Dealers who build machining cells ask us for a six-axis industrial robot arm that arrives ready to drill: on its own platform, with the drilling spindle mounted. Their customers drill aluminium parts too large for a machine table, in two shifts, among chips and coolant mist. The dealer sets the robot down by forklift on a concrete floor that may be drilled, and connects it to a separate control cabinet. His fitter must be able to change any axis motor and zero the axis again on site, without taking the joint apart.

We machine, weld, form sheet, paint and assemble. Established suppliers provide castings, forgings, mouldings, gears, drives, cables and electronics.

| Item | Target or limit |
|---|---|
| Yearly volume | 1,000 |
| Payload at the tool face | 60 kg, centred up to 150 mm in front and 150 mm off axis |
| Reach, base axis to wrist centre | 2,033 mm |
| Base rotation | every direction, at least 360° |
| Wrist | forearm roll and tool turn ±300° each, bend ±100° |
| Speed | base, shoulder, elbow 90°/s; wrist axes 220°/s |
| Return to a taught point | ±0.1 mm |
| Spindle | bought, 3 kW, 12,000 rpm, 19 kg; drilling thrust 300 N |
| Tool face | ISO 9409-1-100-6-M8 |
| Mass, complete with platform and spindle | at most 1,200 kg |
| Standing area | at most 2,500 × 2,100 mm |
| Floor | uneven by up to 20 mm |
| Fork tines | up to 120 × 40 mm |
| Enclosure | IP64 |
| Supply | 400 V, three-phase |

## Design

## What the stretched arm asks for

The reach splits into 350 mm from the base axis to the shoulder, an 850 mm link arm and a forearm whose wrist centre lies 820 mm out and 145 mm up: 350 + 850 + √(820² + 145²) = 2,033 mm.

At worst the payload hangs √(320² + 150²) = 353 mm from the wrist centre, as the tool face stands 170 mm out. I estimate the wrist at 50 kg, the forearm at 107 kg with its centre near the elbow, and the link arm at 103 kg. The shoulder then holds 1,200 + 780 + 890 + 430 ≈ 3,300 N m.

## Four choices that fix the layout

| Question | Taken | Alternative | Why it loses |
|---|---|---|---|
| Holding the shoulder | 175:1 reducer alone | spring balancer | The drive gives 3,570 N m; a balancer adds mass and a wearing part |
| Wrist motors | behind the elbow | A5 and A6 motors in the wrist | Moving 14 kg 1.15 m outward takes 160 of the shoulder's 270 N m reserve, and four motor cables must follow the forearm's roll |
| Base end stop | ring that trails along | fixed block | A block takes its own width out of 360° |
| Standing | feet anchored to the floor | free feet | At friction 0.28, 10 kN × 1.33 m holds 3,700 N m; A1's peak of 6,500 would need feet 2.3 m from the axis |

## Torque, axis by axis

| Axis | Needed, N m | Rated / peak, N m | Motor × ratio |
|---|---|---|---|
| A1 | acceleration only | 2,700 / 6,500 | 24 N m × 141 |
| A2 | 3,300 | 3,570 / 9,000 | 24 N m × 175 |
| A3 | 1,060 | 1,600 / 4,000 | 24 N m × 141 |
| A4 | 220 | 360 / 900 | 4.5 N m × 99 |
| A5 | 220 | 320 / 740 | 4.5 N m × 99 |
| A6 | 90 | 200 / 500 | 4.5 N m × 79 |

With about 870 kg m² to turn, motor included, A1's peak gives 7.5 rad/s², or full speed in 0.3 s. A2 is the tight one. Lifting the stretched load at 90°/s takes 3,300 × 1.57 / 0.85 = 6.1 kW from a 4 kW motor, so only short moves can do it.

All six reducers are bought cycloidal units whose own main bearings carry the joint; at A5 a ball bearing in the other cheek shares the load. A1's must be ordered for a tilting moment of about 11,800 N m: A2's peak of 9,000, 2,500 from the 7.1 kN that the accelerating arm then puts on the shoulder, 350 mm out, and 300 from the column's own weight.

The link arm is a closed box, 227 mm wide at its waist and 145 mm deep, with 20 mm walls. A2's whole peak torque bends it to about 13 MPa, so stiffness governs. Twelve M16 screws of grade 10.9 hold it by friction: 12 × 110 kN × 0.12 × 90 mm = 14,300 N m.

## A hollow base that turns past a full circle

The A1 motor stands beside the axis and drives through 30 and 90 teeth, which leaves the centre free for cables. A fixed tube keeps the oil away from them; an acetal liner with a 60 mm bore keeps them off the steel.

The axis works over ±185°. Past that, a finger on the column pushes the tooth of a loose ring against a crush damper at ±188°. The stretched arm, with its load 2.39 m from the axis, brings about 1.9 kJ and the rotor 0.3. A drive that still pushes at its peak adds 6,500 N m × 55 / 188 = 1.9 kJ. That makes 4.1 kJ and, as the masses are estimates, a tenth more: 4.5 kJ, which the damper takes at 82 kN over 55 mm. One of 3 kJ would do only for a drive at its rated torque, which adds 0.8.

The blow of 82 kN × 188 mm = 15,400 N m reaches the finger as 66 kN, 233 mm from the axis. It bends the finger's root to about 230 MPa and the base's rib to about 170; S355 of that thickness yields at 335, ductile iron at 250 or more. The arm's share of the torque, 1.9 / 2.2 or 13,300 N m, passes through the sixteen M12 screws of A1's flange, which hold 16 × 40 kN × 0.12 × 198 mm = 15,200 N m.

## Three drives through one forearm

Nested tubes of 55, 40 and 25 mm carry A4, A5 and A6 forward. Two motors drive the outer tubes by toothed belts at 1:1; the third sits on the line. Bevel and spur gears take A5 and A6 through the fork's cheeks, ahead of their reducers, so gear play is divided by 99 or 79. At A5, four meshes leave 0.0087 rad / 99 × 353 mm = 0.03 mm at the load.

The A2 and A3 motors drive their reducers through splined sleeves. The spline's play allows for misaligned shafts, but a reversal at A2 can cost 0.1 mm at full reach. Gravity holds the flanks to one side in most poses.

## Materials and processes at 1,000 a year

| Pieces | Material | Process |
|---|---|---|
| Column, link arm, forearm, fork, wrist covers, swivel housing, junction box | A356 | sand cast, machined |
| Base frame | ductile iron | sand cast, machined |
| Platform, fork pocket | S235 | laser or flame cut, sawn, welded |
| Stop ring, plate and finger | S355 | flame cut |
| Drum halves, base floor | DC01 | laser cut; halves rolled |
| A1 gears, bevel shafts | 16MnCr5 | turned, case-hardened; gears hobbed |
| Pulleys, bearing cartridges, idler pins | C45 | turned |
| Sleeves, A6 hub, A5 input shaft, tool flange | 42CrMo4 | turned |
| Cable and drive tubes | S355 | turned from tube |
| Spindle bracket; wrist ring | 6061-T6 | cut and welded; turned |

Sand casting suits this volume and gives closed sections round cores. It asks for draft and for core openings, which later serve as cable access. Aluminium goes where mass swings; the base stands still and can be iron. Platform pads and spindle bracket are machined after welding, because welding moves them.

Motors, reducers, the wrist's bevel and spur gears, bearings, seals, belts and spindle are bought.

## A platform that stays put

A 15 mm deck sits on a closed ring of 8 mm walls with two ribs. Four outriggers of 120 × 120 × 6 tube reach the feet. A foot load of 8.5 kN at 533 mm bends the tube to about 48 MPa. Each foot lug takes two M16 anchors. At 6 kN each, the eight hold (10 + 48) kN × 0.28 × 1.33 m = 21,600 N m about A1, against the base stop's 15,400. Until the dealer confirms them at the controller, the tool is held to 250 mm/s.

Two bolted fork rails leave tunnels of 146 × 46 mm.

## Cables

The cables hang loose over 600 mm in A1, so 185° twists them by 308° per metre; the resolver cables bear 315. A conduit carries them through the link arm and turns in a swivel at the elbow. None of the arm's own cables passes A4. The spindle's line hangs outside in a 1.5 m loop.

## Assembly and service

Platform, base, A1 reducer and column go up first, then the A2 drive and link arm. Forearm and wrist are built on benches and joined on. The harness goes in while the covers are open; oil, running-in, zeroing and spindle follow.

Each motor comes off from outside with four screws. The brake sits in the motor, so the arm must be propped first, and A2 and A3 must be drained. Every axis has a gauge seat over a notch for zeroing.

## Verdicts

| Target | Verdict |
|---|---|
| 1,000 a year | processes chosen for it; output to be tested |
| 60 kg | not shown yet: A2's 8% in hand for holding rests on estimated masses, which must be worked out from the finished parts before release |
| Reach | met, 2,033 mm |
| Base 360° | met, 370° |
| Wrist angles | met singly, ±350°, ±119°, ±350°; missed together with the spindle's line |
| Speeds | ratios give at least 102 and 245°/s at 3,010 and 4,290 rpm; A2 at full load stays open: its motor's heating over a drilling cycle must be worked out, and a larger motor taken if 4 kW is too little |
| ±0.1 mm | not shown; A1's gears alone have 0.09 mm of play at full reach, and A2's spline 0.1. The play of all six axes, with the reducers' lost motion, must be added up, then tested |
| Spindle, 300 N | asks less torque than the payload, so met once that is shown: with about 22 kg of spindle and bracket, 516 N against the payload's 589, and about 150 N m about the wrist centre against 208 |
| Tool face, 400 V | met: six M8 on a 100 mm circle; motors and spindle are 400 V types |
| Mass | met, 1,017 kg |
| Standing area | met, about 2,145 × 1,860 mm |
| Floor | met; the feet raise a corner by up to 52 mm |
| Fork tines | they fit; the lift is to be tested with the arm folded over the rails |
| IP64, two shifts | sealing to be tested; the life of bearings, belts and twisting cables is still to be calculated |
| Motor change and zeroing | met by layout |

Weak spots I still owe:

- With A4 and A6 both at their ends the spindle's line needs 1.55 m, and the model's has 1.5. The wrist's angles are missed together, so the cell must limit the two. A longer line alone would catch on the spindle: before release its length and a take-up for its slack must be worked out, and be tested with all three wrist axes at the brief's angles.
- Past 100° of A5 the spindle can meet the wrist. The axis is still limited only at ±119°; with this spindle the controller's limit must come down to the brief's ±100°.
- The base stop's dampers serve once. They brake the stretched arm at up to 15,400 / 870 ≈ 18 rad/s², 2.4 times what A1's drive can do, and A1's main bearing also takes the finger's 66 kN. Before release the reducers' maker must confirm that all six bear this. A full crush also turns the axis to about 205°, which twists the resolver cables by 341° per metre, past their 315; they are checked whenever a damper is renewed.
- The resolver board's amplifiers can put 4.5 V on 3.3 V inputs, and its crystal tracks are 20 mm long. Both are missed: before release the amplifiers' output range must be worked out anew and the crystal moved up to its chip, which the board doesn't have yet.

design.py (build123d, millimetres) builds the pieces and their assembly, and ends with product, the parts list, where each made piece names the folder of its shop programs. Part 1 of 5:

FILE: design.py
"""Six-axis industrial arm (60 kg payload, 2,033 mm reach) on its platform, with a drilling spindle."""

import functools
import math
from collections import namedtuple

from build123d import *


def polar(radius, angle, centre=(0, 0)):
    return (centre[0] + radius * math.cos(math.radians(angle)), centre[1] + radius * math.sin(math.radians(angle)))


def circle(pitch_circle, count, first=0):
    """Even spots on a pitch circle."""
    return [polar(pitch_circle / 2, first + 360 * k / count) for k in range(count)]


def corners(width, height, centre=(0, 0)):
    return [(centre[0] + i * width / 2, centre[1] + j * height / 2) for i, j in ((-1, -1), (1, -1), (1, 1), (-1, 1))]


def face(origin, out, across=None):
    """A place on a face, its z pointing out of the metal."""
    return Plane(origin, across or ((0, 1, 0) if abs(out[0]) > 0.01 else (1, 0, 0)), out).location


X, Y, Z, NX, NY, NZ = (1, 0, 0), (0, 1, 0), (0, 0, 1), (-1, 0, 0), (0, -1, 0), (0, 0, -1)
ONE = [(0, 0)]
FLIP = Rot(180, 0, 0)
DRAFT = 1.5
SLIP, PRESS, TIGHT, SNUG = 0.04, 0.04, 0.08, 0.012  # off or on the shaft's diameter; tight: the cable tube and the A6 tube; snug: m5 journals and N6 bores of bearings
EASY = 0.08  # off the diameter of what slides into a bore that is neither reamed nor ground
REGISTER, H7 = 0.15, 0.03  # on the pilot bores of bought units that drive through gears, belts or long tubes; on those of A2 and A3, whose shafts are coupled
# Metric screws: pitch, clearance hole, counterbore, ISO 4762 head and key.
Metric = namedtuple("Metric", "pitch clear sink head key")
M = {3: Metric(0.5, 3.4, 6.5, 5.5, 2.5), 4: Metric(0.7, 4.5, 8, 7, 3), 5: Metric(0.8, 5.5, 10, 8.5, 4), 6: Metric(1, 6.6, 11, 10, 5),
     8: Metric(1.25, 9, 14, 13, 6), 10: Metric(1.5, 11, 18, 16, 8), 12: Metric(1.75, 13.5, 20, 18, 10), 16: Metric(2, 17.5, 26, 24, 14),
     20: Metric(2.5, 22, 44, 30, 17), 18: Metric(1.5, 19, 24, 23, 8), 25: Metric(1.5, 26, 36, 30, 0)}
PLUG, GLAND = 18, 25  # fine threads: DIN 908 oil plugs, and the tool socket's EN 60423 entry
# A pattern of like holes: "drill", "ream", "tap", or "sink" (a flat counterbore that ends on the face).
Holes = namedtuple("Holes", "kind face spots d depth")


def bolt_holes(seat, spots, screw, grip, sunk=0):
    """Clearance holes under a head's seat, with their counterbores."""
    return [Holes("sink", seat, spots, M[screw].sink, sunk)] * bool(sunk) + [Holes("drill", seat, spots, M[screw].clear, grip + 2)]


def port(seat, screw, depth, spot_face, sunk=6):
    """One tapped hole in a spot face."""
    return [Holes("sink", seat, ONE, spot_face, sunk), Holes("tap", seat, ONE, screw, depth)]


def gauge(notch):
    """Seat of the mastering gauge that looks straight down on a notch."""
    return notch * Pos(0, 0, GAUGE_REACH)


# ---- Axes. In each link's own frame the robot reaches toward -x, and the large motors point to -y.
MOUNT_Z = 230
A2_OUT, A2_UP, LINK_LENGTH, A4_UP, ARM_LENGTH, FLANGE_OUT = 350, 815, 850, 145, 820, 170
POSE = {"A1": 13, "A2": -41, "A3": 84.5, "A4": -5, "A5": -46, "A6": -25}
LIMITS = {"A1": (-185, 185), "A2": (-135, 35), "A3": (-120, 158), "A4": (-350, 350), "A5": (-119, 119), "A6": (-350, 350)}
PLATFORM = Rot(0, 0, POSE["A1"])
BASE = PLATFORM * Pos(0, 0, MOUNT_Z)
COLUMN = Pos(0, 0, MOUNT_Z)
LINK = COLUMN * Pos(-A2_OUT, 0, A2_UP) * Rot(0, -POSE["A2"], 0)
ARM = LINK * Pos(-LINK_LENGTH, 0, 0) * Rot(0, -POSE["A3"], 0)
WRIST = ARM * Pos(-ARM_LENGTH, 0, A4_UP) * Rot(POSE["A4"], 0, 0)
HAND = WRIST * Rot(0, -POSE["A5"], 0)
TOOL = HAND * Pos(-FLANGE_OUT, 0, 0) * Rot(POSE["A6"], 0, 0)
# Each axis has a gauge cartridge on one link and a 90 degree notch on the other. The sprung pin rests clear, and is pushed down by the dial gauge;
# it stands deepest at A1 0, A2 -90, A3 90, A4 0, A5 0 and A6 0. Notches run along their place's x
GAUGE_REACH, GAUGE_GAP, NOTCH_DEPTH, NOTCH_LENGTH = 18, 1.5, 1.5, 12

# ---- Servomotors, flange on z = 0, shaft toward +z.
Motor = namedtuple("Motor", "square flange corner pilot spigot circle screw body length shaft reach shoulder key end_screw sockets grams")
MAIN_MOTOR = Motor(190, 18, 250, 180, 4, 215, 12, 160, 245, 32, 58, 8, 10, 10, [(5, -150), (30, -218)], 22000)
WRIST_MOTOR = Motor(115, 12, 150, 95, 3, 130, 8, 106, 175, 19, 38, 9, 6, 6, [(-20, -115), (20, -150)], 7000)
SOCKET_RISE, SOCKET_REACH = 24, 26  # M23 angled socket
MOTOR_SEAL = (52, 7)  # outside, width: the large motors stand in the oil rooms' walls, and come with a shaft seal in the pilot, its lip to the oil

# ---- Cycloidal reducers, output face on z = 0, input end toward -z; sizes after catalogue types
Reducer = namedtuple("Reducer", "ratio length carrier race pilot flange front back case_spots case_screw out_spots out_screw through recess shaft bore stub stub_length grams")
# The inputs of A2 and A3 are splined, DIN 5480 45 x 2 x 21, and hollow at the tip. The play on each flank takes up that of the motor's and the reducer's pilots.
SPLINE_D, SPLINE_ROOT, SPLINE_HUB, SPLINE_PITCH_R, SPLINE_TEETH, SPLINE_TOOTH, SPLINE_PLAY, SPLINE_LENGTH, SPLINE_HOLLOW = 44.6, 40.4, (41, 45), 21, 21, 3.6, 0.09, 18, (20, 10)
REDUCER = {
    "A1": Reducer(47, 125, 300, 336, 370, 420, 70, 100, circle(396, 16, 11.25), 12, circle(240, 12, 15), 16, True, 180, 116, 88, 110, 38, 75000),
    "A2": Reducer(175, 135, 232, 262, 284, 325, 28, 63, circle(304, 16, 11.25), 12, circle(180, 12, 15), 16, False, 130, 50, 0, SPLINE_D, 19, 57000),
    "A3": Reducer(141, 104, 164, 186, 202, 240, 24, 50, circle(221, 12, 15), 10, circle(128, 12, 15), 12, False, 90, 45, 0, SPLINE_D, 39, 22000),
    "A4": Reducer(99, 85, 120, 136, 150, 174, 43, 63, circle(162, 12, 15), 6, circle(96, 10), 8, True, 78, 54, 36, 45, 35, 8500),
    "A5": Reducer(99, 38, 106, 120, 150, 150, 3, 38, [polar(68, a) for a in range(-135, 136, 30)], 6, circle(84, 8, 22.5), 8, False, 0, 32, 0, 0, 0, 4200),
    "A6": Reducer(79, 75, 94, 106, 114, 140, 10, 22, circle(127, 12, 15), 6, circle(78, 12, 15), 6, False, 56, 24, 0, 17, 63, 4200),
}
THROW = 1  # of the eccentrics
SPIGOT, SPIGOT_GAP = 4, 0.2  # height of the pilots that centre the reducers' carriers, and the room over them
CARRIER_PINS = {"A2": [(90, 0)], "A3": [(64, 0)], "A5": circle(84, 2, 90)}  # dowels that clock the links on the carriers
# A dowel beside a pilot, or the second of a pair, is a diamond pin, set with its lands across the line between the two: widths as shares of its diameter
DIAMOND_LAND, DIAMOND_WAIST = 1 / 8, 3 / 4
P6 = 0.02  # on the shank of a locating pin, which is pressed into one piece only

# ---- Platform
DECK_X, DECK_HALF, DECK_CORNER, DECK_Z, DECK_T = (-545, 850), 555, 120, 183, 15
WALL_T, WALL_IN, WALL_Z = 8, 8, 20
WALL_SLOT, WALL_SLOTS = (85, 8), [((k - 3.5) * 130, 136) for k in range(8)]  # a row under the deck's edge
RIB_X = (-290, 150)
OUTRIGGER, OUTRIGGER_WALL, OUTRIGGER_LENGTH, OUTRIGGER_Z = 120, 6, 470, 84
END_PLATE_T, LUG, LUG_Z, FOOT_OUT = 8, (90, 112, 20), 80, 55
LUG_ANCHORS = [(21 - LUG[0] / 2, s * 38) for s in (-1, 1)]  # for M16 floor anchors, which pass beside the foot and pull it down
CORNER_HOLES = [(40, 18), (168, 18), (278, 32)]  # in the deck, on each outrigger's line: distance from the edge, diameter
PAD_T, PAD_PLATE = MOUNT_Z - DECK_Z, 50  # the three pads are faced, tapped and reamed as one, on the welded platform
FRONT_PAD, FRONT_PAD_X, REAR_PAD = (200, 250), -313, (46, 116)
PAD_FLANGE = (36, FRONT_PAD[1])
PAD_FLANGE_X = FRONT_PAD_X - (FRONT_PAD[0] + PAD_FLANGE[0]) / 2 - 8  # clear of the pad's weld
PAD_FLANGE_SPOTS = [(PAD_FLANGE_X, s * 85) for s in (-1, 1)]
RAIL_X, RAIL_Y, RAIL_LENGTH, RAIL_WIDTH, RAIL_HEIGHT, RAIL_FOOT, RAIL_T, RAIL_HOLE = 178, 412, 615, 150, 50, 30, 4, 12
RAIL_SPOTS = [(x, s * (RAIL_WIDTH / 2 + 19)) for x in (-285, 0, 285) for s in (-1, 1)]
ANGLE_SPOT = (525, -505)  # the angle bracket behind the near rail

# ---- Base
FOOT_R, FOOT_FLAT, FOOT_ARC, FOOT_T = 322, 284, 420, 30
ANCHOR_R, ANCHOR_SPREAD, LOBES = 296, 7, (60, 180, 300)
ANCHORS = [polar(ANCHOR_R, a + s * ANCHOR_SPREAD) for a in LOBES for s in (-1, 1)]
BASE_PINS = [polar(ANCHOR_R, a) for a in LOBES[::2]]
NECK_R, NECK_WALL, BASE_TOP, BASE_ROOF = (172, 156), 16, 345, 44
DUCT_X, DUCT_HALF, DUCT_TOP, DUCT_Z = 280, 78, 176, 102  # cable way to the junction box
DRUM_R, DRUM_T, DRUM_Z, DRUM_SEAM = 270, 2, (34, 492), 0.4
POST_D, POST_LENGTH, POST_ANGLES, DRUM_SCREW_Z = 20, 442, (66, 156, 246, 336), 455
POSTS = [polar(DRUM_R - DRUM_T - POST_D / 2, a) for a in POST_ANGLES]
TUBE_D, TUBE_BORE, TUBE_Z = 80, 70, (325, 583)
# A floor shuts the cables in from below. A plastic liner keeps them off the tube, and reaches up under the bridge, which roofs it
BASE_FLOOR_D, BASE_FLOOR_T, BASE_FLOOR_SPOTS = 380, 2, circle(360, 6)
LINER_BORE, LINER_PLAY, LINER_Z, LINER_GAP = 60, 0.6, 320, 1
Buffer = namedtuple("Buffer", "d h")
BUFFER, LARGE_BUFFER = Buffer(32, 22), Buffer(50, 36)
# A1's trailing stop: a finger on the column takes the ring's tooth along, until this meets a crush damper on one of two ribs of the base.
DAMPER, DAMPER_NOSE = Buffer(50, 90), 34
A1_STOP, STOP_ANGLE, A1_STOP_R, A1_STOP_Z = 188, 236.25, 188, 318
RING_JOURNAL, RING_PLAY, RING_D, RING_Z, RING_T, TOOTH_R, TOOTH_ANGLE = 278, 0.6, 322, 304, 40, 243, 8  # the reducer's carrier laps over the ring and keeps it down
RING_FACED_D = REDUCER["A1"].carrier + 4  # under the carrier the rolled plate is faced to size, so that the ring stays free
FINGER_R, FINGER_HALF, FINGER_Z, STOP_PLATE_T, STOP_PLATE_ANGLE = 224, 30, 306, 30, 50
FINGER_ANGLE = math.degrees(math.atan(FINGER_HALF / FINGER_R))
RING_TRACK, BUFFER_SLOT, BUFFER_SLOT_Z = 26, 20, A1_STOP_Z - DAMPER.d / 2 - 2
STOP_PLATE_Z = BASE_TOP + REDUCER["A1"].front - STOP_PLATE_T
STOP_SPOTS, STOP_PINS = ([polar(math.hypot(*REDUCER["A1"].case_spots[0]), 22.5 * k) for k in steps] for steps in (range(-2, 3), (-1.5, 1.5)))
RING_TURN = round(A1_STOP - 180 + TOOTH_ANGLE + FINGER_ANGLE, 2)
DAMPER_ANGLE = RING_TURN + TOOTH_ANGLE + math.degrees(math.asin(DAMPER_NOSE / A1_STOP_R))
A1_BUFFERS = [Rot(0, 0, STOP_ANGLE + s * DAMPER_ANGLE) * face((A1_STOP_R, s * (DAMPER.h - DAMPER_NOSE), A1_STOP_Z), (0, -s, 0)) for s in (-1, 1)]
DRAIN_ANGLE, DRAIN_R, DRAIN_Z = 120, 58, 282  # A1's oil leaves under the reducer, to a plug behind the front drum half
BASE_PLUG = Rot(0, 0, DRAIN_ANGLE) * face((NECK_R[1], 0, DRAIN_Z), X)
# Junction box, back on z = 0; its x is the base's y, its y the base's z.
BOX = face((DUCT_X, 0, 0), X)
BOX_OUTLINE = [(-135, 36), (135, 36), (135, 318), (-222, 318), (-222, 152), (-135, 152)]
BOX_DEPTH, BOX_WALL, BOX_FLOOR, LID_T, GASKET_T = 76, 14, 12, 4, 2
GASKET_FREE, SPACER_D = 3, 8  # spacers stop the lid when the foam is squeezed by a third
BOX_SPOTS = corners(124, 72, (0, DUCT_Z))
BOX_PINS = [(s * 64, DUCT_Z) for s in (-1, 1)]
# The bar with A1's notch is screwed and dowelled to the back of the box.
A1_NOTCH, BAR_T, BAR_WIDTH, BAR_FOOT = Pos(DUCT_X - 4, -112, 497), 8, 30, (76, 270, 322)
BAR_SPOTS, BAR_PINS = ([(A1_NOTCH.position.Y + s * u, 309) for s in (-1, 1)] for u in (14, 28))
EARTH_BAR, EARTH_BAR_SPOTS, EARTH_PITCH = Pos(-100, 120, BOX_FLOOR), [(0, -48), (0, 48)], 8
LID_EARTH = (-40, 180)
LID_SPOTS = [(-125, 46), (0, 43), (125, 46), (128, 177), (125, 308), (-44, 311), (-212, 308), (-212, 162)]
BOARD, BOARD_AT, BOARD_RISE = (200, 80), (0, 250), 8
BOARD_SPOTS = [(i * (BOARD[0] / 2 - 5), j * (BOARD[1] / 2 - 5)) for i in (-1, 0, 1) for j in (-1, 1)]
Inlet = namedtuple("Inlet", "at cut spots flange hood")
INLETS = [Inlet((45, 125), (35, 112), corners(32, 130), 140, 120), Inlet((-172, 232), (35, 86), corners(32, 103), 113, 93.5)]  # motor and data sockets: housings of size 24B and 16B
BASE_EARTH = face((*polar(292, 42), FOOT_T - 2), Z)
# Flanged holders for hose and bundle.
HOLDER_D, HOLDER_T, HOLDER_NECK, HOLDER_LENGTH, HOLDER_SPOTS = 84, 6, 54, 34, circle(70, 3, 90)
CABLE_HOLE, BUNDLE_D, HOSE_D, CLIP_BORES = 56, 30, 38.5, (22, 22, 11, 15, 15)
BASE_HOLES = [
    Holes("tap", face((0, 0, BASE_TOP), Z), REDUCER["A1"].out_spots, 16, 28),
    *bolt_holes(face((0, 0, FOOT_T - 2), Z), ANCHORS, 20, FOOT_T, 3),
    Holes("ream", face((0, 0, FOOT_T), Z), BASE_PINS, 16, FOOT_T + 3),
    Holes("sink", face((0, 0, FOOT_T - 2), Z), POSTS, POST_D + 0.5, 4),
    *bolt_holes(face((0, 0, 10), NZ, X), [(x, -y) for x, y in POSTS], 8, FOOT_T - 12, 10),
    Holes("tap", BOX, BOX_SPOTS, 8, 18),
    Holes("tap", FLIP, BASE_FLOOR_SPOTS, 5, 12),
    Holes("ream", BOX, BOX_PINS, 5, 9),
    *port(BASE_EARTH, 8, 18, M[20].sink, 3),
    *[Holes("tap", seat, ONE, 10, 17) for seat in A1_BUFFERS],
    *port(BASE_PLUG, PLUG, 15, 24),
    Holes("drill", BASE_PLUG, ONE, 10, NECK_R[1] - DRAIN_R),
    Holes("drill", face((0, 0, BASE_TOP + SPIGOT), Z), [polar(DRAIN_R, DRAIN_ANGLE)], 12, BASE_TOP + SPIGOT - DRAIN_Z + 6),
]
BOX_HOLES = [
    Holes("sink", Pos(0, 0, BOX_FLOOR), BOX_SPOTS, 18, 3),
    Holes("sink", Pos(*BOARD_AT, BOX_FLOOR + BOARD_RISE), BOARD_SPOTS, 18, 3),
    *bolt_holes(Pos(0, 0, BOX_FLOOR), BOX_SPOTS, 8, BOX_FLOOR),
    Holes("tap", Pos(0, 0, BOX_DEPTH), LID_SPOTS, 5, 12),
    Holes("tap", Pos(*BOARD_AT, BOX_FLOOR + BOARD_RISE), BOARD_SPOTS, 3, 9),
    Holes("tap", Pos(0, DUCT_Z, 0) * FLIP, HOLDER_SPOTS, 5, BOX_FLOOR + 5),
    Holes("tap", EARTH_BAR, EARTH_BAR_SPOTS, 4, 8),
    Holes("tap", FLIP, [(x, -y) for x, y in BAR_SPOTS], 6, 14),
    Holes("ream", FLIP, [(x, -y) for x, y in BOX_PINS + BAR_PINS], 5, 8),
]

# ---- Rotating column; outlines are (x, z)
A2 = (-A2_OUT, A2_UP)
DISC = [(0, 445), (214, 445), (216, 490), (314, 502), (320, 505), (320, 511), (314, 514), (220, 528), (0, 556)]
A1_SEAT, GEAR_ROOM_R, GEAR_ROOM_TOP, FLOOR_Z = 445, 190, 512, 530
CHEEK_Y, CHEEK_T, BARREL_R, MOUTH_R = (-150, 118), 20, 184, 148
# Sections of the body: y, barrel radius, x of the front foot.
COLUMN_NEAR = [(0, 184, -296), (-50, 182, -284), (-100, 179, -252), (-150, 174, -196)]
COLUMN_FAR = [(0, 184, -296), (59, 182.5, -282), (118, 181, -254)]
COLUMN_CROWN, COLUMN_HEEL = 73, 238
FAR_CHEEK_END, HOOD_END, CHIN_ROOM = -25, -130, [(-122, -236, -372), (-50, -288, -394), (90, -276, -390)]
A1_MODULE, A1_TEETH, A1_FACE, A1_MOTOR_ANGLE, A1_MOTOR_Z = 2.5, (30, 90), 28, 42, 585
A1_MOTOR = Rot(0, 0, A1_MOTOR_ANGLE) * Pos(A1_MODULE * sum(A1_TEETH) / 2, 0, A1_MOTOR_Z)
BRIDGE, BRIDGE_T, BRIDGE_RISE, BRIDGE_SPOTS = Rot(0, 0, A1_MOTOR_ANGLE) * Pos(0, 0, A1_MOTOR_Z), 8, 60, [(0, -68), (0, 68)]
A1_MOTOR_PAD, BRIDGE_PAD, A2_MOTOR_PAD, SEAL_SEAT = (206, 206, 46), (132, 172, 40), 264, (TUBE_D + 20, 13)
A2_FACE, A2_MOTOR_Y, A2_WALL = 128, -95, 24
A2_SEAT = A2_FACE - REDUCER["A2"].back
A2_MOTOR = face((-A2_OUT, A2_MOTOR_Y, A2_UP), NY)
CHEEK_HOLE, CHEEK_HOLE_D = (-69, 666), 42
COLUMN_HOLDER = face((-78, CHEEK_Y[1], 785), Y)
FORK_PAD, FORK_PAD_Y, FORK_BOLTS = [(-28, 566), (162, 566), (162, 606), (100, 682), (-28, 682)], -160, [(5, 658), (5, 594), (132, 594)]
FORK_PLATE, FORK_PLATE_T = (-16, 568, 176, 682), 12
POCKET, POCKET_X, POCKET_Z = (200, 100, 6), (66, 306), 690
A2_STOP_R, A3_STOP_R, STOP_HALF, LUG_Y = 210, 186, 38, (121, 126)
A3_GAUGE_R = 220
BUFFER_GAP = 2  # left at the software limit


def buffer_seat(centre, radius, y, angle, way, buffer=BUFFER):
    """Seat of a buffer that faces a stop lug lying at that angle; way: the turn that runs into it."""
    x, z = polar(STOP_HALF + BUFFER_GAP + buffer.h, angle + 90 * way, polar(radius, angle, centre))
    out = polar(1, angle - 90 * way)
    return face((x, y, z), (out[0], 0, out[1]), Y)


A2_BUFFER_SIZES = (BUFFER, LARGE_BUFFER)  # the front one also takes the arm's weight
A2_BLOCK_Y, A2_BLOCK_H = 104, 51  # the buffers' blocks: where they are widest, and their height from there
A2_BUFFERS = [buffer_seat(A2, A2_STOP_R, y, 180 + a, way, size) for y, a, way, size in zip((137, 128), LIMITS["A2"], (-1, 1), A2_BUFFER_SIZES)]
COLUMN_PLUGS = [A2_MOTOR * Pos(0, 112, 0), A2_MOTOR * Pos(0, -112, 0), face((110, -90, FLOOR_Z - 1), Z)]
COLUMN_GAUGES, EAR_T = [gauge(A1_NOTCH), gauge(face((-A2_OUT, LUG_Y[0], A2_UP + A2_STOP_R), NY))], 14
CHIN = Pos(-A2_OUT, 0, A2_UP) * Rot(0, 223, 0) * Pos(-180, 0, BARREL_R - 3)
CHIN_PLUG, CHIN_HOLE, CHIN_HOLE_D = CHIN * Pos(0, 30), CHIN * Pos(14, -55), 60
RATING_PLATE, RATING_PLATE_AT = (96, 68), face((-100, CHEEK_Y[0], 576), NY)
COLUMN_HOLES = [
    Holes("tap", face((0, 0, A1_SEAT), NZ), REDUCER["A1"].case_spots, 12, 25),
    Holes("tap", face((-A2_OUT, A2_SEAT, A2_UP), Y), REDUCER["A2"].case_spots, 12, 25),
    Holes("tap", A1_MOTOR, circle(MAIN_MOTOR.circle, 4, 45), 12, 22),
    Holes("tap", A2_MOTOR, circle(MAIN_MOTOR.circle, 4, 45), 12, A2_WALL + 5),
    Holes("tap", BRIDGE, BRIDGE_SPOTS, 8, 16),
    Holes("tap", face((0, FORK_PAD_Y, 0), NY), FORK_BOLTS, 16, 36),
    Holes("tap", COLUMN_HOLDER, HOLDER_SPOTS, 5, 12),
    *[h for seat in COLUMN_PLUGS for h in port(seat, PLUG, 30, 24, 3)],
    *port(COLUMN_GAUGES[0], 8, 18, 22), Holes("tap", COLUMN_GAUGES[1], ONE, 8, EAR_T + 4), *port(CHIN_PLUG, 8, 12, 22),
    *[h for seat, size in zip(A2_BUFFERS, A2_BUFFER_SIZES) for h in port(seat, 10, 19, size.d + 2)],
]

# ---- Link arm, A2 at the origin
LINK_Y, LINK_WALL, LINK_EDGE = (165, 310), 20, 26
LINK_HUBS = (172, 128)
LINK_FLANK_R = 2600
A3_FACE = 150
LINK_OPENINGS, LINK_COVER_T, LINK_COVER_LAP = (222, 164), 8, 18
LINK_FACES = [face((-x, LINK_Y[1] + 3, 0), Y) for x in (0, LINK_LENGTH)]
LINK_COVER_SPOTS = [circle(d + LINK_COVER_LAP, 6) for d in LINK_OPENINGS]
LINK_GRIP = (36, 30)
LINK_SEATS = [face((0, A2_FACE + LINK_GRIP[0], 0), Y), face((-LINK_LENGTH, A3_FACE + LINK_GRIP[1], 0), Y)]
LINK_WASHERS = {"A2": (17, 30, 3), "A3": (13, 24, 2.5)}  # hardened, under 10.9 screws: about 200 MPa on the casting, and grip for 1.6 times the peak torque
LINK_EARTH = LINK_SEATS[0] * Pos(0, 45)  # facing the shoulder opening
# Two clamps carry the conduit clear of the cast walls. Each lies within a hand's reach of an opening, and is screwed from outside
LINK_CLAMPS, CLAMP_RISE = [face((x, LINK_Y[1] - LINK_WALL, 0), NY) for x in (-200, 180 - LINK_LENGTH)], 50
CLAMP_SCREW = Pos(0, 0, 1 - LINK_WALL) * FLIP
LINK_NOTCHES = [face((x, y, 0), NY) for x, y in zip((-A2_STOP_R, A3_GAUGE_R - LINK_LENGTH), LUG_Y)]
LINK_LUGS = [(-A2_STOP_R, 46), ((A3_STOP_R + A3_GAUGE_R) / 2 - 4 - LINK_LENGTH, 72)]  # stop lugs, which carry the notches: x, length
LINK_RIB, LINK_RIB_HALF = [(-590, 90), (-530, 90), (-551, 124), (-569, 124)], 46  # across the upper flank
LINK_HOLES = [
    *[h for seat, grip, sunk, (axis, washer) in zip(LINK_SEATS, LINK_GRIP, (5, 7), LINK_WASHERS.items())
      for h in (Holes("sink", seat, REDUCER[axis].out_spots, washer[1] + 2, sunk), *bolt_holes(seat, REDUCER[axis].out_spots, REDUCER[axis].out_screw, grip))],
    Holes("ream", face((0, A2_FACE, 0), NY), CARRIER_PINS["A2"], 8, 11),
    Holes("ream", face((-LINK_LENGTH, A3_FACE, 0), NY), CARRIER_PINS["A3"], 8, 11),
    *port(LINK_EARTH, 5, 10, M[20].sink, 5),
    *[h for at in LINK_CLAMPS for h in bolt_holes(at * CLAMP_SCREW, ONE, 8, LINK_WALL, 2)],
    *[Holes("tap", f, spots, 6, 15) for f, spots in zip(LINK_FACES, LINK_COVER_SPOTS)],
]

# ---- Arm, A3 at the origin
ARM_R, ARM_HALF, ARM_WALL, ARM_HUB_R = 103, 104, 12, 146
NOSE_X, COLLAR_X, COLLAR_R, ARM_BACK, SIDE_BACK, SIDE_STEP = -469, -426, 105, 248, 215, -80
ARM_WEB = [(-398, 208), (-398, 84), (-335, 58), (-205, -62), (-62, -138), (90, -112), (150, -62), (290, -62), (290, 208)]
ARM_STEP, A3_MOTOR_Y = [(-40, -215), (-168, 66), (-70, 132), (130, 132), (190, 60), (330, 60), (330, -215)], -62
BELT_CASE = [(-40, [(240, 237), (-33, 220), (55, 140), (148, 63), (240, 63)]), (-200, [(240, 232), (72, 202), (112, 138), (164, 72), (240, 72)])]
BELT_CENTRES, BULKHEAD, TAIL_ROOM = 140, (138, 160), corners(60, 232, (194, 72))
CASE_ROOM = [(-60, [(146, 218), (10, 206), (72, 150), (146, 88)]), (-186, [(146, 203), (85, 194), (118, 147), (146, 116)])]
BELT_PLUG, BELT_LUG, BELT_LUG_H = face((174, -200, 142), NY), face((SIDE_BACK - 3, -200, A4_UP + 3), NY), 14
LOAD_PADS, LOAD_PAD, LOAD_PAD_Z, LOAD_PAD_BLEND = (-195, 180), (30, 150), 262, 8
ARM_HOLE = (-262, 84)
ARM_SLOT, ARM_SLOT_LENGTH, GROMMET_LEAN = face((ARM_HOLE[0], -ARM_HALF, ARM_HOLE[1]), NY) * Rot(0, 0, 14) * Pos(40, 0), 116, 50
ARM_HOLDER = face((ARM_HOLE[0], ARM_HALF + 3, ARM_HOLE[1]), Y)
TOOL_SOCKET = face((-317, ARM_HALF + 3, 180), Y) * Rot(0, 0, 150)  # the tool line leaves along its x
LINE_POST, LINE_POST_LENGTH = TOOL_SOCKET * Pos(72, -22, -5), 45  # carries the clip that takes the tool line's pull off its plug
ARM_CLIPS, CLIP_SPOT = [face((-150, -ARM_HALF, 118), NY) * Rot(0, 0, 18), face((158, A3_MOTOR_Y - 3, 24), NY) * Rot(0, 0, 150), face((ARM_BACK, 86, 75), X) * Rot(0, 0, 90)], [(0, 22)]
A3_SEAT, A3_WALL = A3_FACE - REDUCER["A3"].back, 25
A3_MOTOR, A3_MOTOR_PAD = face((0, A3_MOTOR_Y, 0), NY) * Rot(0, 0, 25), (194, 194, 26)
WRIST_MOTORS = [face((SIDE_BACK, -BELT_CENTRES, A4_UP), X), face((ARM_BACK, 0, A4_UP - BELT_CENTRES), X), face((ARM_BACK, 0, A4_UP), X)]
# The belt motors slide in to take their belts, and out to tension them: their M6 screws stand 1 outward in the flanges' 9 holes
BELT_SLACK, BELT_TAKE_UP = 5, 2.5
BELT_SPOTS = [(x - BELT_TAKE_UP + (M[8].clear - 6) / 2, y) for x, y in circle(WRIST_MOTOR.circle, 4, 45)]
BELT_SLOTS = [WRIST_MOTORS[0], WRIST_MOTORS[1] * Rot(0, 0, 90)]  # x toward the A4 line
# A window joins the holes of the A5 and A6 motors, so that the endless A5 belt goes in flat. Its cover lies in a rebate, under the edges of both motors' flanges
BELT_HATCH, BELT_WINDOW = face((ARM_BACK, 0, A4_UP - BELT_CENTRES / 2), X), (72, 110)
BELT_COVER, BELT_COVER_T, BELT_COVER_SPOTS = (104, 32), 3, [(-44, 0), (44, 0)]
BELT_REBATE = (BELT_COVER[0] + 1, BELT_COVER[1] + 1, 10.5, BELT_COVER_T + 0.2)
NOSE = face((NOSE_X, 0, A4_UP), NX)
NOSE_SPOTS, NOSE_PIN = [polar(95.5, a + b) for a in (90, 270) for b in (-24, -8, 8, 24)], [(-96, 0)]
A3_BUFFERS = [buffer_seat((0, 0), A3_STOP_R, 140, -a, way) for a, way in zip(LIMITS["A3"], (1, -1))]
ARM_PLUGS = [face((x, -20, z), (x, 0, z), Y) for x, z in (polar(ARM_HUB_R - 3, -95), polar(ARM_HUB_R - 3, -70))]
ARM_GAUGE, COLLAR_PLUG = gauge(face((0, LUG_Y[1], -A3_GAUGE_R), NY)), Pos(-440, 0, A4_UP) * Rot(116, 0, 0) * Pos(0, 0, COLLAR_R - 2)
ARM_HOLES = [
    Holes("tap", face((0, A3_SEAT, 0), Y), REDUCER["A3"].case_spots, 10, 24),
    Holes("tap", A3_MOTOR, circle(MAIN_MOTOR.circle, 4, 45), 12, 22),
    *[Holes("tap", f, BELT_SPOTS, 6, 17) for f in BELT_SLOTS],
    Holes("tap", WRIST_MOTORS[2], circle(WRIST_MOTOR.circle, 4, 45), 8, 17),
    Holes("tap", BELT_HATCH * Pos(0, 0, -BELT_REBATE[3]), BELT_COVER_SPOTS, 4, ARM_WALL),
    Holes("tap", NOSE, NOSE_SPOTS, 8, 22),
    Holes("ream", NOSE, NOSE_PIN, 8, 10),
    Holes("tap", ARM_HOLDER, HOLDER_SPOTS, 5, 13),
    Holes("tap", TOOL_SOCKET, ONE, GLAND, 30),
    *[Holes("tap", at, CLIP_SPOT, 6, 15) for at in ARM_CLIPS],
    *[Holes("tap", face((x, 0, LOAD_PAD_Z), Z), [(0, -58), (0, 58)], 8, 16) for x in LOAD_PADS],
    *[h for seat in ARM_PLUGS for h in port(seat, PLUG, 54, 24)],
    Holes("tap", ARM_GAUGE, ONE, 8, EAR_T + 4), *port(COLLAR_PLUG, 8, 12, 22), *port(LINE_POST, 8, 15, 22),
    *[h for seat in A3_BUFFERS for h in port(seat, 10, 19, BUFFER.d + 2)],
]
# Drive tubes for A4, A5 and A6: outside, bored socket, front and rear x. The A6 tube has 3 a side in the A5 tube, for the bow of both
TUBES = {"A4": (55, 45, -425, 191), "A5": (40, 32, -388, 225), "A6": (25, 19, -347, 205)}
# The wrist's three keys find their flared keyways one after the other, while each motor is turned with its brake released. The A5 stub ends short of the A6 tube.
STUB_IN, TUBE_LEAD, SLOT_FLARE = {"A4": 33, "A5": 39, "A6": 49}, (2, 5), (3, 8)  # lead and flare: across, along
FLARE_END, FLARE_R = 10, 2.5
TUBE_KEYWAYS = {"A4": (8, 25.9), "A5": (8, 18.1), "A6": (6, 11.2)}  # DIN 6885, low form for A5 and A6: width, top. The tube's wall over each keeps its key in
PULLEY_TEETH, PULLEY_D, PULLEY_W, BELT_W, BELT_T = 32, 80.1, 24, 20, 2.5
GROOVE_R, GROOVE_DEPTH, GROOVE_FLANK, GROOVE_TIP = 2.63, 3.6, 7, 1  # ISO 13050 H8M
RIM_D, RIM_T, PULLEY_BACK, TUBE_KEY = 88, 4, 6, (8, 5, 18)
A4_PULLEY_LENGTH, A5_PULLEY_LENGTH, MOTOR_PULLEY_LENGTH = 52, 42, PULLEY_BACK + PULLEY_W
TUBE_HUBS = {"A4": 25, "A5": 20, "A6": 25}  # pressed seats of the two pulleys and the A6 hub
A6_HUB_X, END_BEARING_X, A6_HUB_END = TUBES["A6"][3] - TUBE_HUBS["A6"], 227, 238.5  # the hub and its bearing stop all three tubes against the A6 motor's shaft
PULLEY_RELIEF = {"A4": 16, "A5": 10}  # the pulleys are bored clear under their bearing journals, so that pressing doesn't swell these
A5_PULLEY_X = TUBES["A5"][3] - TUBE_HUBS["A5"] - PULLEY_RELIEF["A5"]
BULKHEAD_BORE = 79  # the shoulder behind the A4 pulley's bearing touches its outer ring only
A4_LINE = face((0, 0, A4_UP), X)

# ---- Wrist, its centre at the origin
ROOT_X, RING_LENGTH, PILOT_X = 308, 41, 109
FORK_R, FORK_HALF, FORK_GAP, FORK_END_R, FORK_WAIST, CROTCH_X = 87.5, 89, 75, 86, 76, 97
FORK_ROOM = [(0, 124), (38, 124), (62, 146), (62, 272), (54, 280), (0, 280)]
COVER_R, COVER_WAIST, COVER_END, COVER_H, COVER_ROOM, COVER_DEPTH, COVER_GRIP = 81, 72, 299, 26, 47, 20, 14
COVER_SPOTS = [(x, s * 61) for x in (20, 91, 162, 233) for s in (-1, 1)] + [polar(67, a) for a in (126, 180, 234)]
COVER_PLUG = Pos(65, 0, COVER_H + 5)
SPUR_MODULE, SPUR_TEETH, SPUR_W, SPUR_Y = 2, 40, 12, 91
BACKLASH, GROUND_BACKLASH = 0.1, 0.04  # off a tooth: of A1's hobbed gears, and of the wrist's ground ones, which run at up to 4,300 rpm
GEAR_STEP = SPUR_MODULE * SPUR_TEETH
BEVEL_MODULE, BEVEL_TEETH = 2, 30  # mitre gears
SPINDLE_END = 106.5  # where cross shafts and idler pins end under the covers


def station(k, side):
    """The k-th gear axis behind A5, from the wrist's middle plane out toward one cover."""
    return face((k * GEAR_STEP, 0, 0), (0, side, 0))


CARTRIDGES = [station(3, 1), station(2, -1), station(0, -1)]
IDLERS = [station(2, 1), station(1, 1), station(1, -1)]
CARTRIDGE_D, CARTRIDGE_Y, CARTRIDGE_FLANGE, CARTRIDGE_SPOTS = 65, (44, 83, 87), 90, circle(78, 4, 45)
A5_SEAT = station(0, 1) * Pos(0, 0, FORK_HALF - 8)
SCOOP_R = 76
A5_BUFFERS = [Rot(0, s * LIMITS["A5"][1], 0) * face((-112, 0, s * (SCOOP_R + 2)), (0, 0, -s)) for s in (-1, 1)]
A4_NOTCH, A5_NOTCH = face((ROOT_X, 82, 0), X), face((-97, FORK_HALF - GAUGE_REACH, 0), Y)
ROOT_SEAL, CARTRIDGE_SEAL = (45, CARTRIDGE_D, 8), (20, 37, 7)  # they close the fork's oil room toward the arm and toward the hand
FORK_HOLES = [
    *[Holes("tap", station(0, s) * Pos(0, 0, FORK_HALF), COVER_SPOTS, 6, 17) for s in (-1, 1)],
    *[Holes("tap", c * Pos(0, 0, CARTRIDGE_Y[1]), CARTRIDGE_SPOTS, 5, 11) for c in CARTRIDGES],
    *[Holes("ream", c * Pos(0, 0, FORK_HALF), ONE, 16, 17) for c in IDLERS],
    *bolt_holes(A5_SEAT, REDUCER["A5"].out_spots, 8, 9, 8),
    Holes("ream", station(0, 1) * Pos(0, 0, FORK_HALF), CARRIER_PINS["A5"], 8, 19),
    Holes("sink", station(0, 1) * Pos(0, 0, FORK_HALF - 19), ONE, 32, 19),
    Holes("tap", face((ROOT_X, 0, 0), X), REDUCER["A4"].out_spots, 8, 18),
    Holes("tap", gauge(A5_NOTCH), ONE, 8, 15),
    *[h for seat in A5_BUFFERS for h in port(seat, 5, 8, 16)],
]
HAND_R, HAND_HALF, HAND_NOSE_R, FLANGE_T = 84, 73, 73, 15
HAND_FRONT = FLANGE_OUT - FLANGE_T - REDUCER["A6"].back
# A6's gauge stands in a holder that reaches from the hand's nose over the flange's rim.
GAUGE_HOLDER, GAUGE_HOLDER_OUTLINE, GAUGE_HOLDER_T = face((-160, -70.5, 0), NY), corners(62, 22, (23, 0)), 10
GAUGE_HOLDER_SPOTS, GAUGE_HOLDER_PINS = ([(34, -s * 5), (47, s * 5)] for s in (1, -1))
HAND_FLAT_X = -88  # where the flats under that holder and under A5's gauge begin
HAND_PLUGS = [face((0, 0, s * (HAND_R - 5)), (0, 0, s)) for s in (1, -1)]  # sunk; they fill and drain the oil of the last mitre pair and the A6 reducer
HAND_HOLES = [
    *[h for seat in HAND_PLUGS for h in port(seat, PLUG, 30, 24)],
    Holes("tap", GAUGE_HOLDER, GAUGE_HOLDER_SPOTS, 4, 8),
    Holes("ream", GAUGE_HOLDER, GAUGE_HOLDER_PINS, 5, 8),
    Holes("tap", station(0, 1) * Pos(0, 0, FORK_GAP - REDUCER["A5"].length), REDUCER["A5"].case_spots, 6, 15),
    Holes("tap", face((-HAND_FRONT, 0, 0), NX), REDUCER["A6"].case_spots, 6, 16),
]
# Tool flange, ISO 9409-1-100-6-M8, its face on z = 0.
FLANGE_D, FLANGE_RECESS, FLANGE_SPOTS, FLANGE_PIN = 125, 63, circle(100, 6), [polar(50, 270)]
A6_NOTCH = face((FLANGE_D / 2, 0, -FLANGE_OUT - GAUGE_HOLDER.position.X), X, Z)
FLANGE_HOLES = [
    Holes("tap", Pos(), FLANGE_SPOTS, 8, FLANGE_T + 3),
    Holes("ream", Pos(), FLANGE_PIN, 8, 9),
    *bolt_holes(Pos(0, 0, -7), REDUCER["A6"].out_spots, 6, FLANGE_T - 7, 7),
]

# ---- Spindle and bracket, the flange face at the origin
SPINDLE = Pos(-113, 0, -74) * Rot(0, -26, 0)
SEAT_R, SEAT_T, SEAT_TAIL, SEAT_BORE, SEAT_SPOTS = 80, 46, 80, 122, circle(142, 6)
BRACKET_T, BRACKET_Z, GUSSET_T = 15, (-58, 122), 10
BRACKET_SPIGOT = (FLANGE_RECESS - 0.07, 5)  # e8, in the flange's recess; cut after welding, like the spindle's seat
BRACKET_POST = face((-50, SEAT_R, 48), Y) * Rot(0, 0, 215)  # holds the tool line outside the gauges of A5 and A6
GUSSET_HOLES = [Holes("tap", Pos(0, 0, GUSSET_T), [(BRACKET_POST.position.X, BRACKET_POST.position.Z)], 8, GUSSET_T + 3)]

BEARINGS = {"6003": (17, 35, 10), "6004": (20, 42, 12), "6008": (40, 68, 15), "6810": (50, 65, 7), "6813": (65, 85, 10), "6906": (30, 47, 9)}
HOUSING = {name: outside - SNUG for name, (_, outside, _) in BEARINGS.items()}
CIRCLIPS = {17: (16.2, 1, 22), 20: (19, 1.2, 23.4), 32: (30.3, 1.5, 37), 40: (37.5, 1.75, 47), 110: (107, 2.5, 117)}  # DIN 471 and a snap ring: groove, thickness, outside
BORE_CIRCLIP = (37, 1.5, 30.5)  # DIN 472 for a 35 bore: groove, thickness, inside


# ================================================================ Features that many pieces share
LOW = (Align.CENTER, Align.CENTER, Align.MIN)
CUT = Mode.SUBTRACT


def side(y):
    """The plane at y on which (x, z) outlines are drawn; it faces -y."""
    return Plane.XZ.offset(-y)


def along_y(centre=(0, 0)):
    return face((centre[0], 0, centre[1]), Y)


def outline(points, radius=0, plane=Plane.XY):
    if sum(a[0] * b[1] - a[1] * b[0] for a, b in zip(points, points[1:] + points[:1])) < 0:
        points = points[::-1]
    with BuildSketch(plane) as sketch:
        Polygon(*points, align=None)
        if radius:
            fillet(sketch.vertices(), radius)
    return sketch.sketch


def rod(d, z0, z1, at=Pos(), mode=Mode.ADD, spots=ONE):
    with Locations(*[at * Pos(x, y, min(z0, z1)) for x, y in spots]):
        Cylinder(d / 2, abs(z1 - z0), align=LOW, mode=mode)


def block(x, y, z, at=Pos(), mode=Mode.ADD):
    with Locations(at * Pos(sum(x) / 2, sum(y) / 2, sum(z) / 2)):
        Box(*(abs(b - a) for a, b in (x, y, z)), mode=mode)


def spun(profile, at=Pos(), mode=Mode.ADD, radius=0):
    """A revolved (radius, z) profile."""
    revolve(outline(profile, radius, Plane(at * Plane.XZ.location)), at.z_axis, mode=mode)


def boss(d, z0, z1, at=Pos(), mode=Mode.ADD, draft=3):
    """A cast boss, d across at its top z1."""
    spun([(0, z0), (d / 2 + abs(z1 - z0) * math.tan(math.radians(draft)), z0), (d / 2, z1), (0, z1)], at, mode)


def seat_bore(d, depth, at, lead=0.8):
    """A machined seat under a face, with its lead-in."""
    spun([(0, -depth), (d / 2, -depth), (d / 2, -lead), (d / 2 + lead, 0), (0, 0)], at, CUT)


def spigot(d, at):
    r = (d - SLIP) / 2
    spun([(0, -1), (r, -1), (r, SPIGOT - 0.8), (r - 0.8, SPIGOT), (0, SPIGOT)], at)

def stepped(outer, inner=(), edge=0.5):
    """Turned profile from (diameter, z from, z to) steps, its outside corners chamfered."""
    inner = inner or [(0, outer[0][1], outer[-1][2])]
    points = [(d / 2, z) for d, *ends in outer for z in ends] + [(d / 2, z) for d, *ends in inner for z in ends][::-1]
    profile = []
    for a, b, c in zip(points[-1:] + points[:-1], points, points[1:] + points[:1]):
        convex = (b[0] - a[0]) * (c[1] - b[1]) > (b[1] - a[1]) * (c[0] - b[0])
        if convex and b[0] and min(math.dist(a, b), math.dist(b, c)) > 2 * edge:
            profile += [tuple(u + (v - u) * edge / math.dist(b, n) for u, v in zip(b, n)) for n in (a, c)]
        else:
            profile.append(b)
    return profile


def clip_groove(shaft, z):
    """DIN 471 groove: diameter, z from, z to."""
    groove, thick, _ = CIRCLIPS[shaft]
    return groove, z, z + {1: 1.1, 1.2: 1.3, 1.5: 1.6, 1.75: 2}[thick]


def groove(d, z0, z1):
    spun([(d / 2, z0), (d / 2 + 2, z0), (d / 2 + 2, z1), (d / 2, z1)], mode=CUT)


def notch(at):
    """A mastering notch, as a pointed cutter leaves it."""
    with BuildSketch(Plane(at).offset(0.05 - NOTCH_DEPTH)) as floor:
        SlotCenterToCenter(NOTCH_LENGTH, 0.1)
    extrude(floor.sketch, NOTCH_DEPTH, taper=-45, mode=CUT)


Keyseat = namedtuple("Keyseat", "width length z floor")  # on the +x side


def keyseat(seat, mode=CUT, height=12):
    with BuildSketch(Plane.YZ.offset(seat.floor)) as slot:
        with Locations((0, seat.z)):
            SlotOverall(seat.length, seat.width, rotation=90)
    extrude(slot.sketch, height, mode=mode)


def keyway(width, top, z0, z1):
    block((0, top), (-width / 2, width / 2), (z0, z1), mode=CUT)


def drill(patterns):
    """Cuts hole patterns; a tapped hole is drilled two pitches deeper than its thread."""
    cutters = []
    for h in patterns:
        with BuildPart(mode=Mode.PRIVATE) as cutter:
            rod(h.d, 0, h.depth if h.kind == "sink" else -h.depth)
            if h.kind == "tap":
                rod(core_d(h.d), 0, -h.depth - 2 * M[h.d].pitch)
        cutters += [h.face * Pos(*spot) * cutter.part for spot in h.spots]
    if cutters:
        add(cutters, mode=CUT, clean=False)


def core_d(screw):
    return {8: 6.8, 12: 10.2}.get(screw, screw - M[screw].pitch)


def cushion(sketch, near, far, edge, draft=DRAFT):
    """An (x, z) outline on the parting, drawn with draft toward -y and +y, its rims rounded."""
    with BuildPart() as part:
        extrude(sketch, near, taper=draft)
        extrude(sketch, -far, taper=draft)
        if edge:
            ends = part.faces().sort_by(Axis.Y)
            fillet(ends[0].edges() + ends[-1].edges(), edge)
    return part.part


def bent(middle, t, radius, plane=Plane.XY):
    """Section of a bent sheet from the corners of its middle line."""
    ways = [(Vector(b) - Vector(a)).normalized() for a, b in zip(middle, middle[1:])]
    pairs = list(zip(ways[:1] + ways, ways + ways[-1:]))
    mitres = [Vector(0, 0, 1).cross(a + b) / (1 + a.dot(b)) * t / 2 for a, b in pairs]
    left, right = ([Vector(p) + m * s for p, m in zip(middle, mitres)] for s in (1, -1))
    with BuildSketch(plane) as sketch:
        Polygon(*right, *left[::-1], align=None)
        for (a, b), p, q in list(zip(pairs, left, right))[1:-1]:
            for corner, r in zip((p, q) if a.cross(b).Z > 0 else (q, p), (radius, radius + t)):
                fillet(sketch.vertices().sort_by_distance(corner)[0], r)
    return sketch.sketch


def plate(points, t, radius=0, holes=()):
    with BuildPart() as part:
        extrude(outline(points, radius), t)
        drill(holes)
    return part.part


def ring(bore, outside, z0, z1):
    with BuildPart() as part:
        rod(outside, z0, z1)
        rod(bore, z0, z1, mode=CUT)
    return part.part


def through(t, spots, d):
    return Holes("drill", Pos(0, 0, t), spots, d, t + 1)


def tapped(t, spots, screw):
    return Holes("tap", Pos(0, 0, t), spots, screw, t + 2.5 * M[screw].pitch)


# ================================================================ Castings: each has its outer form, its cored room, and its machining
# The foundry delivers A356 treated to T6; that has no step of its own
@functools.cache
def base_form(stock=0):
    with BuildPart() as part:
        boss(2 * FOOT_R, -stock, FOOT_T, draft=2)
        for a in LOBES:
            boss(2 * FOOT_ARC, -stock, FOOT_T, Pos(*polar(FOOT_ARC - FOOT_FLAT, a)) * Rot(0, 0, a), Mode.INTERSECT, 2)
        spun([(0, FOOT_T), (NECK_R[0], FOOT_T), (NECK_R[1], BASE_TOP), (NECK_R[1] - 0.1, BASE_TOP + 3), (0, BASE_TOP + 3)])
        fillet([e for e in part.edges().filter_by(GeomType.CIRCLE) if abs(e.radius - NECK_R[0]) < 0.1], 16)
        duct = outline(corners(DUCT_X + 5, 2 * DUCT_HALF + 8, ((DUCT_X + 5) / 2, 0)), 0, Plane.XY.offset(FOOT_T))
        extrude(duct, DUCT_TOP - FOOT_T, taper=1.1)
        extrude(duct, -FOOT_T - stock, taper=-1.1)
        for seat in A1_BUFFERS:
            rib = [tuple((seat * Pos(x, 0, z)).position)[:2] for x, z in ((-60, 2), (26, 2), (14, -30), (-80, -30))]
            extrude(outline(rib, 4, Plane.XY.offset(RING_Z + RING_T)), FOOT_T - 1 - RING_Z - RING_T, taper=-1.1)
    return part.part


@functools.cache
def base_room():
    with BuildPart() as part:
        spun([(0, -20), (NECK_R[0] - NECK_WALL + 2, -20), (NECK_R[1] - NECK_WALL + 4, BASE_TOP - BASE_ROOF - 30), (NECK_R[1] - NECK_WALL - 20, BASE_TOP - BASE_ROOF + 4),
              (TUBE_D / 2 + 30, BASE_TOP - 28), (TUBE_BORE / 2, BASE_TOP - 28), (TUBE_BORE / 2, BASE_TOP + 20), (0, BASE_TOP + 20)])
        extrude(outline(corners(2 * DUCT_HALF - 60, 104, (0, DUCT_Z)), 24, Plane.YZ.offset(100)), DUCT_X - 90)
        extrude(outline(corners(36, 70, (0, DRAIN_Z + 17)), 17, Plane(Rot(0, 0, DRAIN_ANGLE) * Plane.YZ.offset(DRAIN_R - 15).location)), 110, mode=CUT)
    return part.part


def buffer_slot(seat):
    """Inner and outer end of the cut that faces a rib for its buffer."""
    return [seat * Pos(x, 0, BUFFER_SLOT / 2) for x in (-DAMPER.d / 2, DAMPER.d / 2 + 10)]


def make_base_frame():
    with BuildPart() as part:
        add(base_form())
        rod(2 * NECK_R[0], BASE_TOP, BASE_TOP + 10, mode=CUT)
        spigot(REDUCER["A1"].recess, Pos(0, 0, BASE_TOP))
        add(ring(RING_JOURNAL, RING_JOURNAL + 2 * RING_TRACK, RING_Z, BASE_TOP), mode=CUT)
        for seat in A1_BUFFERS:
            inner, outer = (Vector(at.position.X, at.position.Y) for at in buffer_slot(seat))
            with BuildSketch(Plane.XY.offset(BUFFER_SLOT_Z)):
                SlotCenterPoint((inner + outer) / 2, outer, BUFFER_SLOT)
            extrude(amount=BASE_TOP - BUFFER_SLOT_Z, mode=CUT)
        block((DUCT_X, DUCT_X + 30), (-140, 140), (-1, DUCT_TOP + 1), mode=CUT)
        add(base_room(), mode=CUT)
        seat_bore(TUBE_D, BASE_TOP + SPIGOT - TUBE_Z[0], Pos(0, 0, BASE_TOP + SPIGOT))
        drill(BASE_HOLES)
    return part.part


def column_section(y, radius, toe):
    """The column seen along A2: the barrel, the long arc of its back, and the brace under it."""
    sole = FLOOR_Z - 22
    brace = math.degrees(math.atan2(sole - A2[1], toe - A2[0]) - math.acos(radius / math.dist(A2, (toe, sole))))
    crown, chin, heel = polar(radius, COLUMN_CROWN, A2), polar(radius, brace, A2), (COLUMN_HEEL - BARREL_R + radius, sole)
    with BuildSketch(side(y)) as sketch:
        with BuildLine():
            TangentArc(crown, heel, tangent=polar(1, COLUMN_CROWN - 90))
            ThreePointArc(crown, polar(radius, 150, A2), chin)
            Polyline(chin, (toe, sole), heel)
        make_face()
    return sketch.sketch


def buffer_boss(seat, centre, radius, buffer=BUFFER, length=46):
    """(x, z) outline of the block behind a buffer's seat, rooted in the hub."""
    p, out = seat.position, seat.z_axis.direction
    p, out = Vector(p.X, p.Z), Vector(out.X, out.Z)
    up = Vector(-out.Y, out.X) * math.copysign(1, Vector(-out.Y, out.X).dot(p - Vector(centre)))
    heel = Vector(centre) + (p - out * length - Vector(centre)).normalized() * radius
    return [(v.X, v.Y) for v in (p + out * 2 + up * (buffer.d / 2 + 7), p - out * 30 + up * (buffer.d / 2 + 4), heel - out * 20, p + out * 2 - up * 70)]


def gauge_ear(seat, way):
    """(x, z) outline of the ear that holds a gauge out from its hub; way is 1 above the hub, -1 under it."""
    root = -52 if way > 0 else -86
    return [(seat.position.X + u, seat.position.Z + way * v) for u, v in ((-34, root), (34, root), (14, 16), (-14, 16))]


@functools.cache
def column_form():
    with BuildPart() as part:
        for rows, edge in ((COLUMN_NEAR, 16), (COLUMN_FAR, 5)):
            with BuildPart() as half:
                loft([column_section(*row) for row in rows])
                rim = half.edges().filter_by_position(Axis.Y, rows[-1][0] - 1, rows[-1][0] + 1)
                fillet(rim.filter_by_position(Axis.Z, FLOOR_Z, 2 * A2_UP), edge)
        spun(DISC)
        extrude(outline(FORK_PAD, 14, side(FORK_PAD_Y - 2)), -24, taper=-4)
        for seat, size in zip(A2_BUFFERS, A2_BUFFER_SIZES):
            add(cushion(outline(buffer_boss(seat, A2, BARREL_R - 16, size), 7, side(A2_BLOCK_Y)), 24, A2_BLOCK_H, 4))
        extrude(outline(gauge_ear(COLUMN_GAUGES[1], 1), 10, side(COLUMN_GAUGES[1].position.Y)), -EAR_T, taper=DRAFT)
    return part.part


@functools.cache
def column_well():
    """The open room between the cheeks, round the A1 motor's boss"""
    near, far = CHEEK_Y[0] + CHEEK_T, CHEEK_Y[1] - CHEEK_T
    with BuildPart() as part:
        with BuildSketch(side(far)) as sketch:
            Polygon((-196, FLOOR_Z), (330, FLOOR_Z), (330, 990), (HOOD_END, 990), (HOOD_END, 884), (-250, 925), (-330, 680), align=None)
            with Locations(A2):
                Circle(BARREL_R - 12, mode=CUT)
            fillet([v for v in sketch.vertices() if abs(v.Y - A2_UP) > 1], 9)
        extrude(amount=far - near)
        ends = part.faces().sort_by(Axis.Y)
        fillet(ends[0].edges() + ends[-1].edges(), 6)
        extrude(outline(corners(330 - FAR_CHEEK_END, 990 - FLOOR_Z, ((330 + FAR_CHEEK_END) / 2, (990 + FLOOR_Z) / 2)), 9, side(260)), 260)
        add(column_motor_boss(), mode=CUT)
        with BuildPart():
            loft([outline([(foot, FLOOR_Z + 8), (-170, FLOOR_Z + 8), (-300, 700), (chin, 634)], 9, side(y)) for y, foot, chin in CHIN_ROOM], ruled=True)
            rod(2 * BARREL_R - 20, -200, 200, along_y(A2), CUT)
    return part.part


@functools.cache
def column_motor_boss():
    with BuildPart() as part:
        with BuildSketch(Plane(A1_MOTOR).offset(3)) as sketch:
            RectangleRounded(*A1_MOTOR_PAD)
            with Locations((-A1_MODULE * sum(A1_TEETH) / 2, 0)):
                RectangleRounded(*BRIDGE_PAD)
        extrude(amount=GEAR_ROOM_TOP - A1_MOTOR_Z)
    return part.part
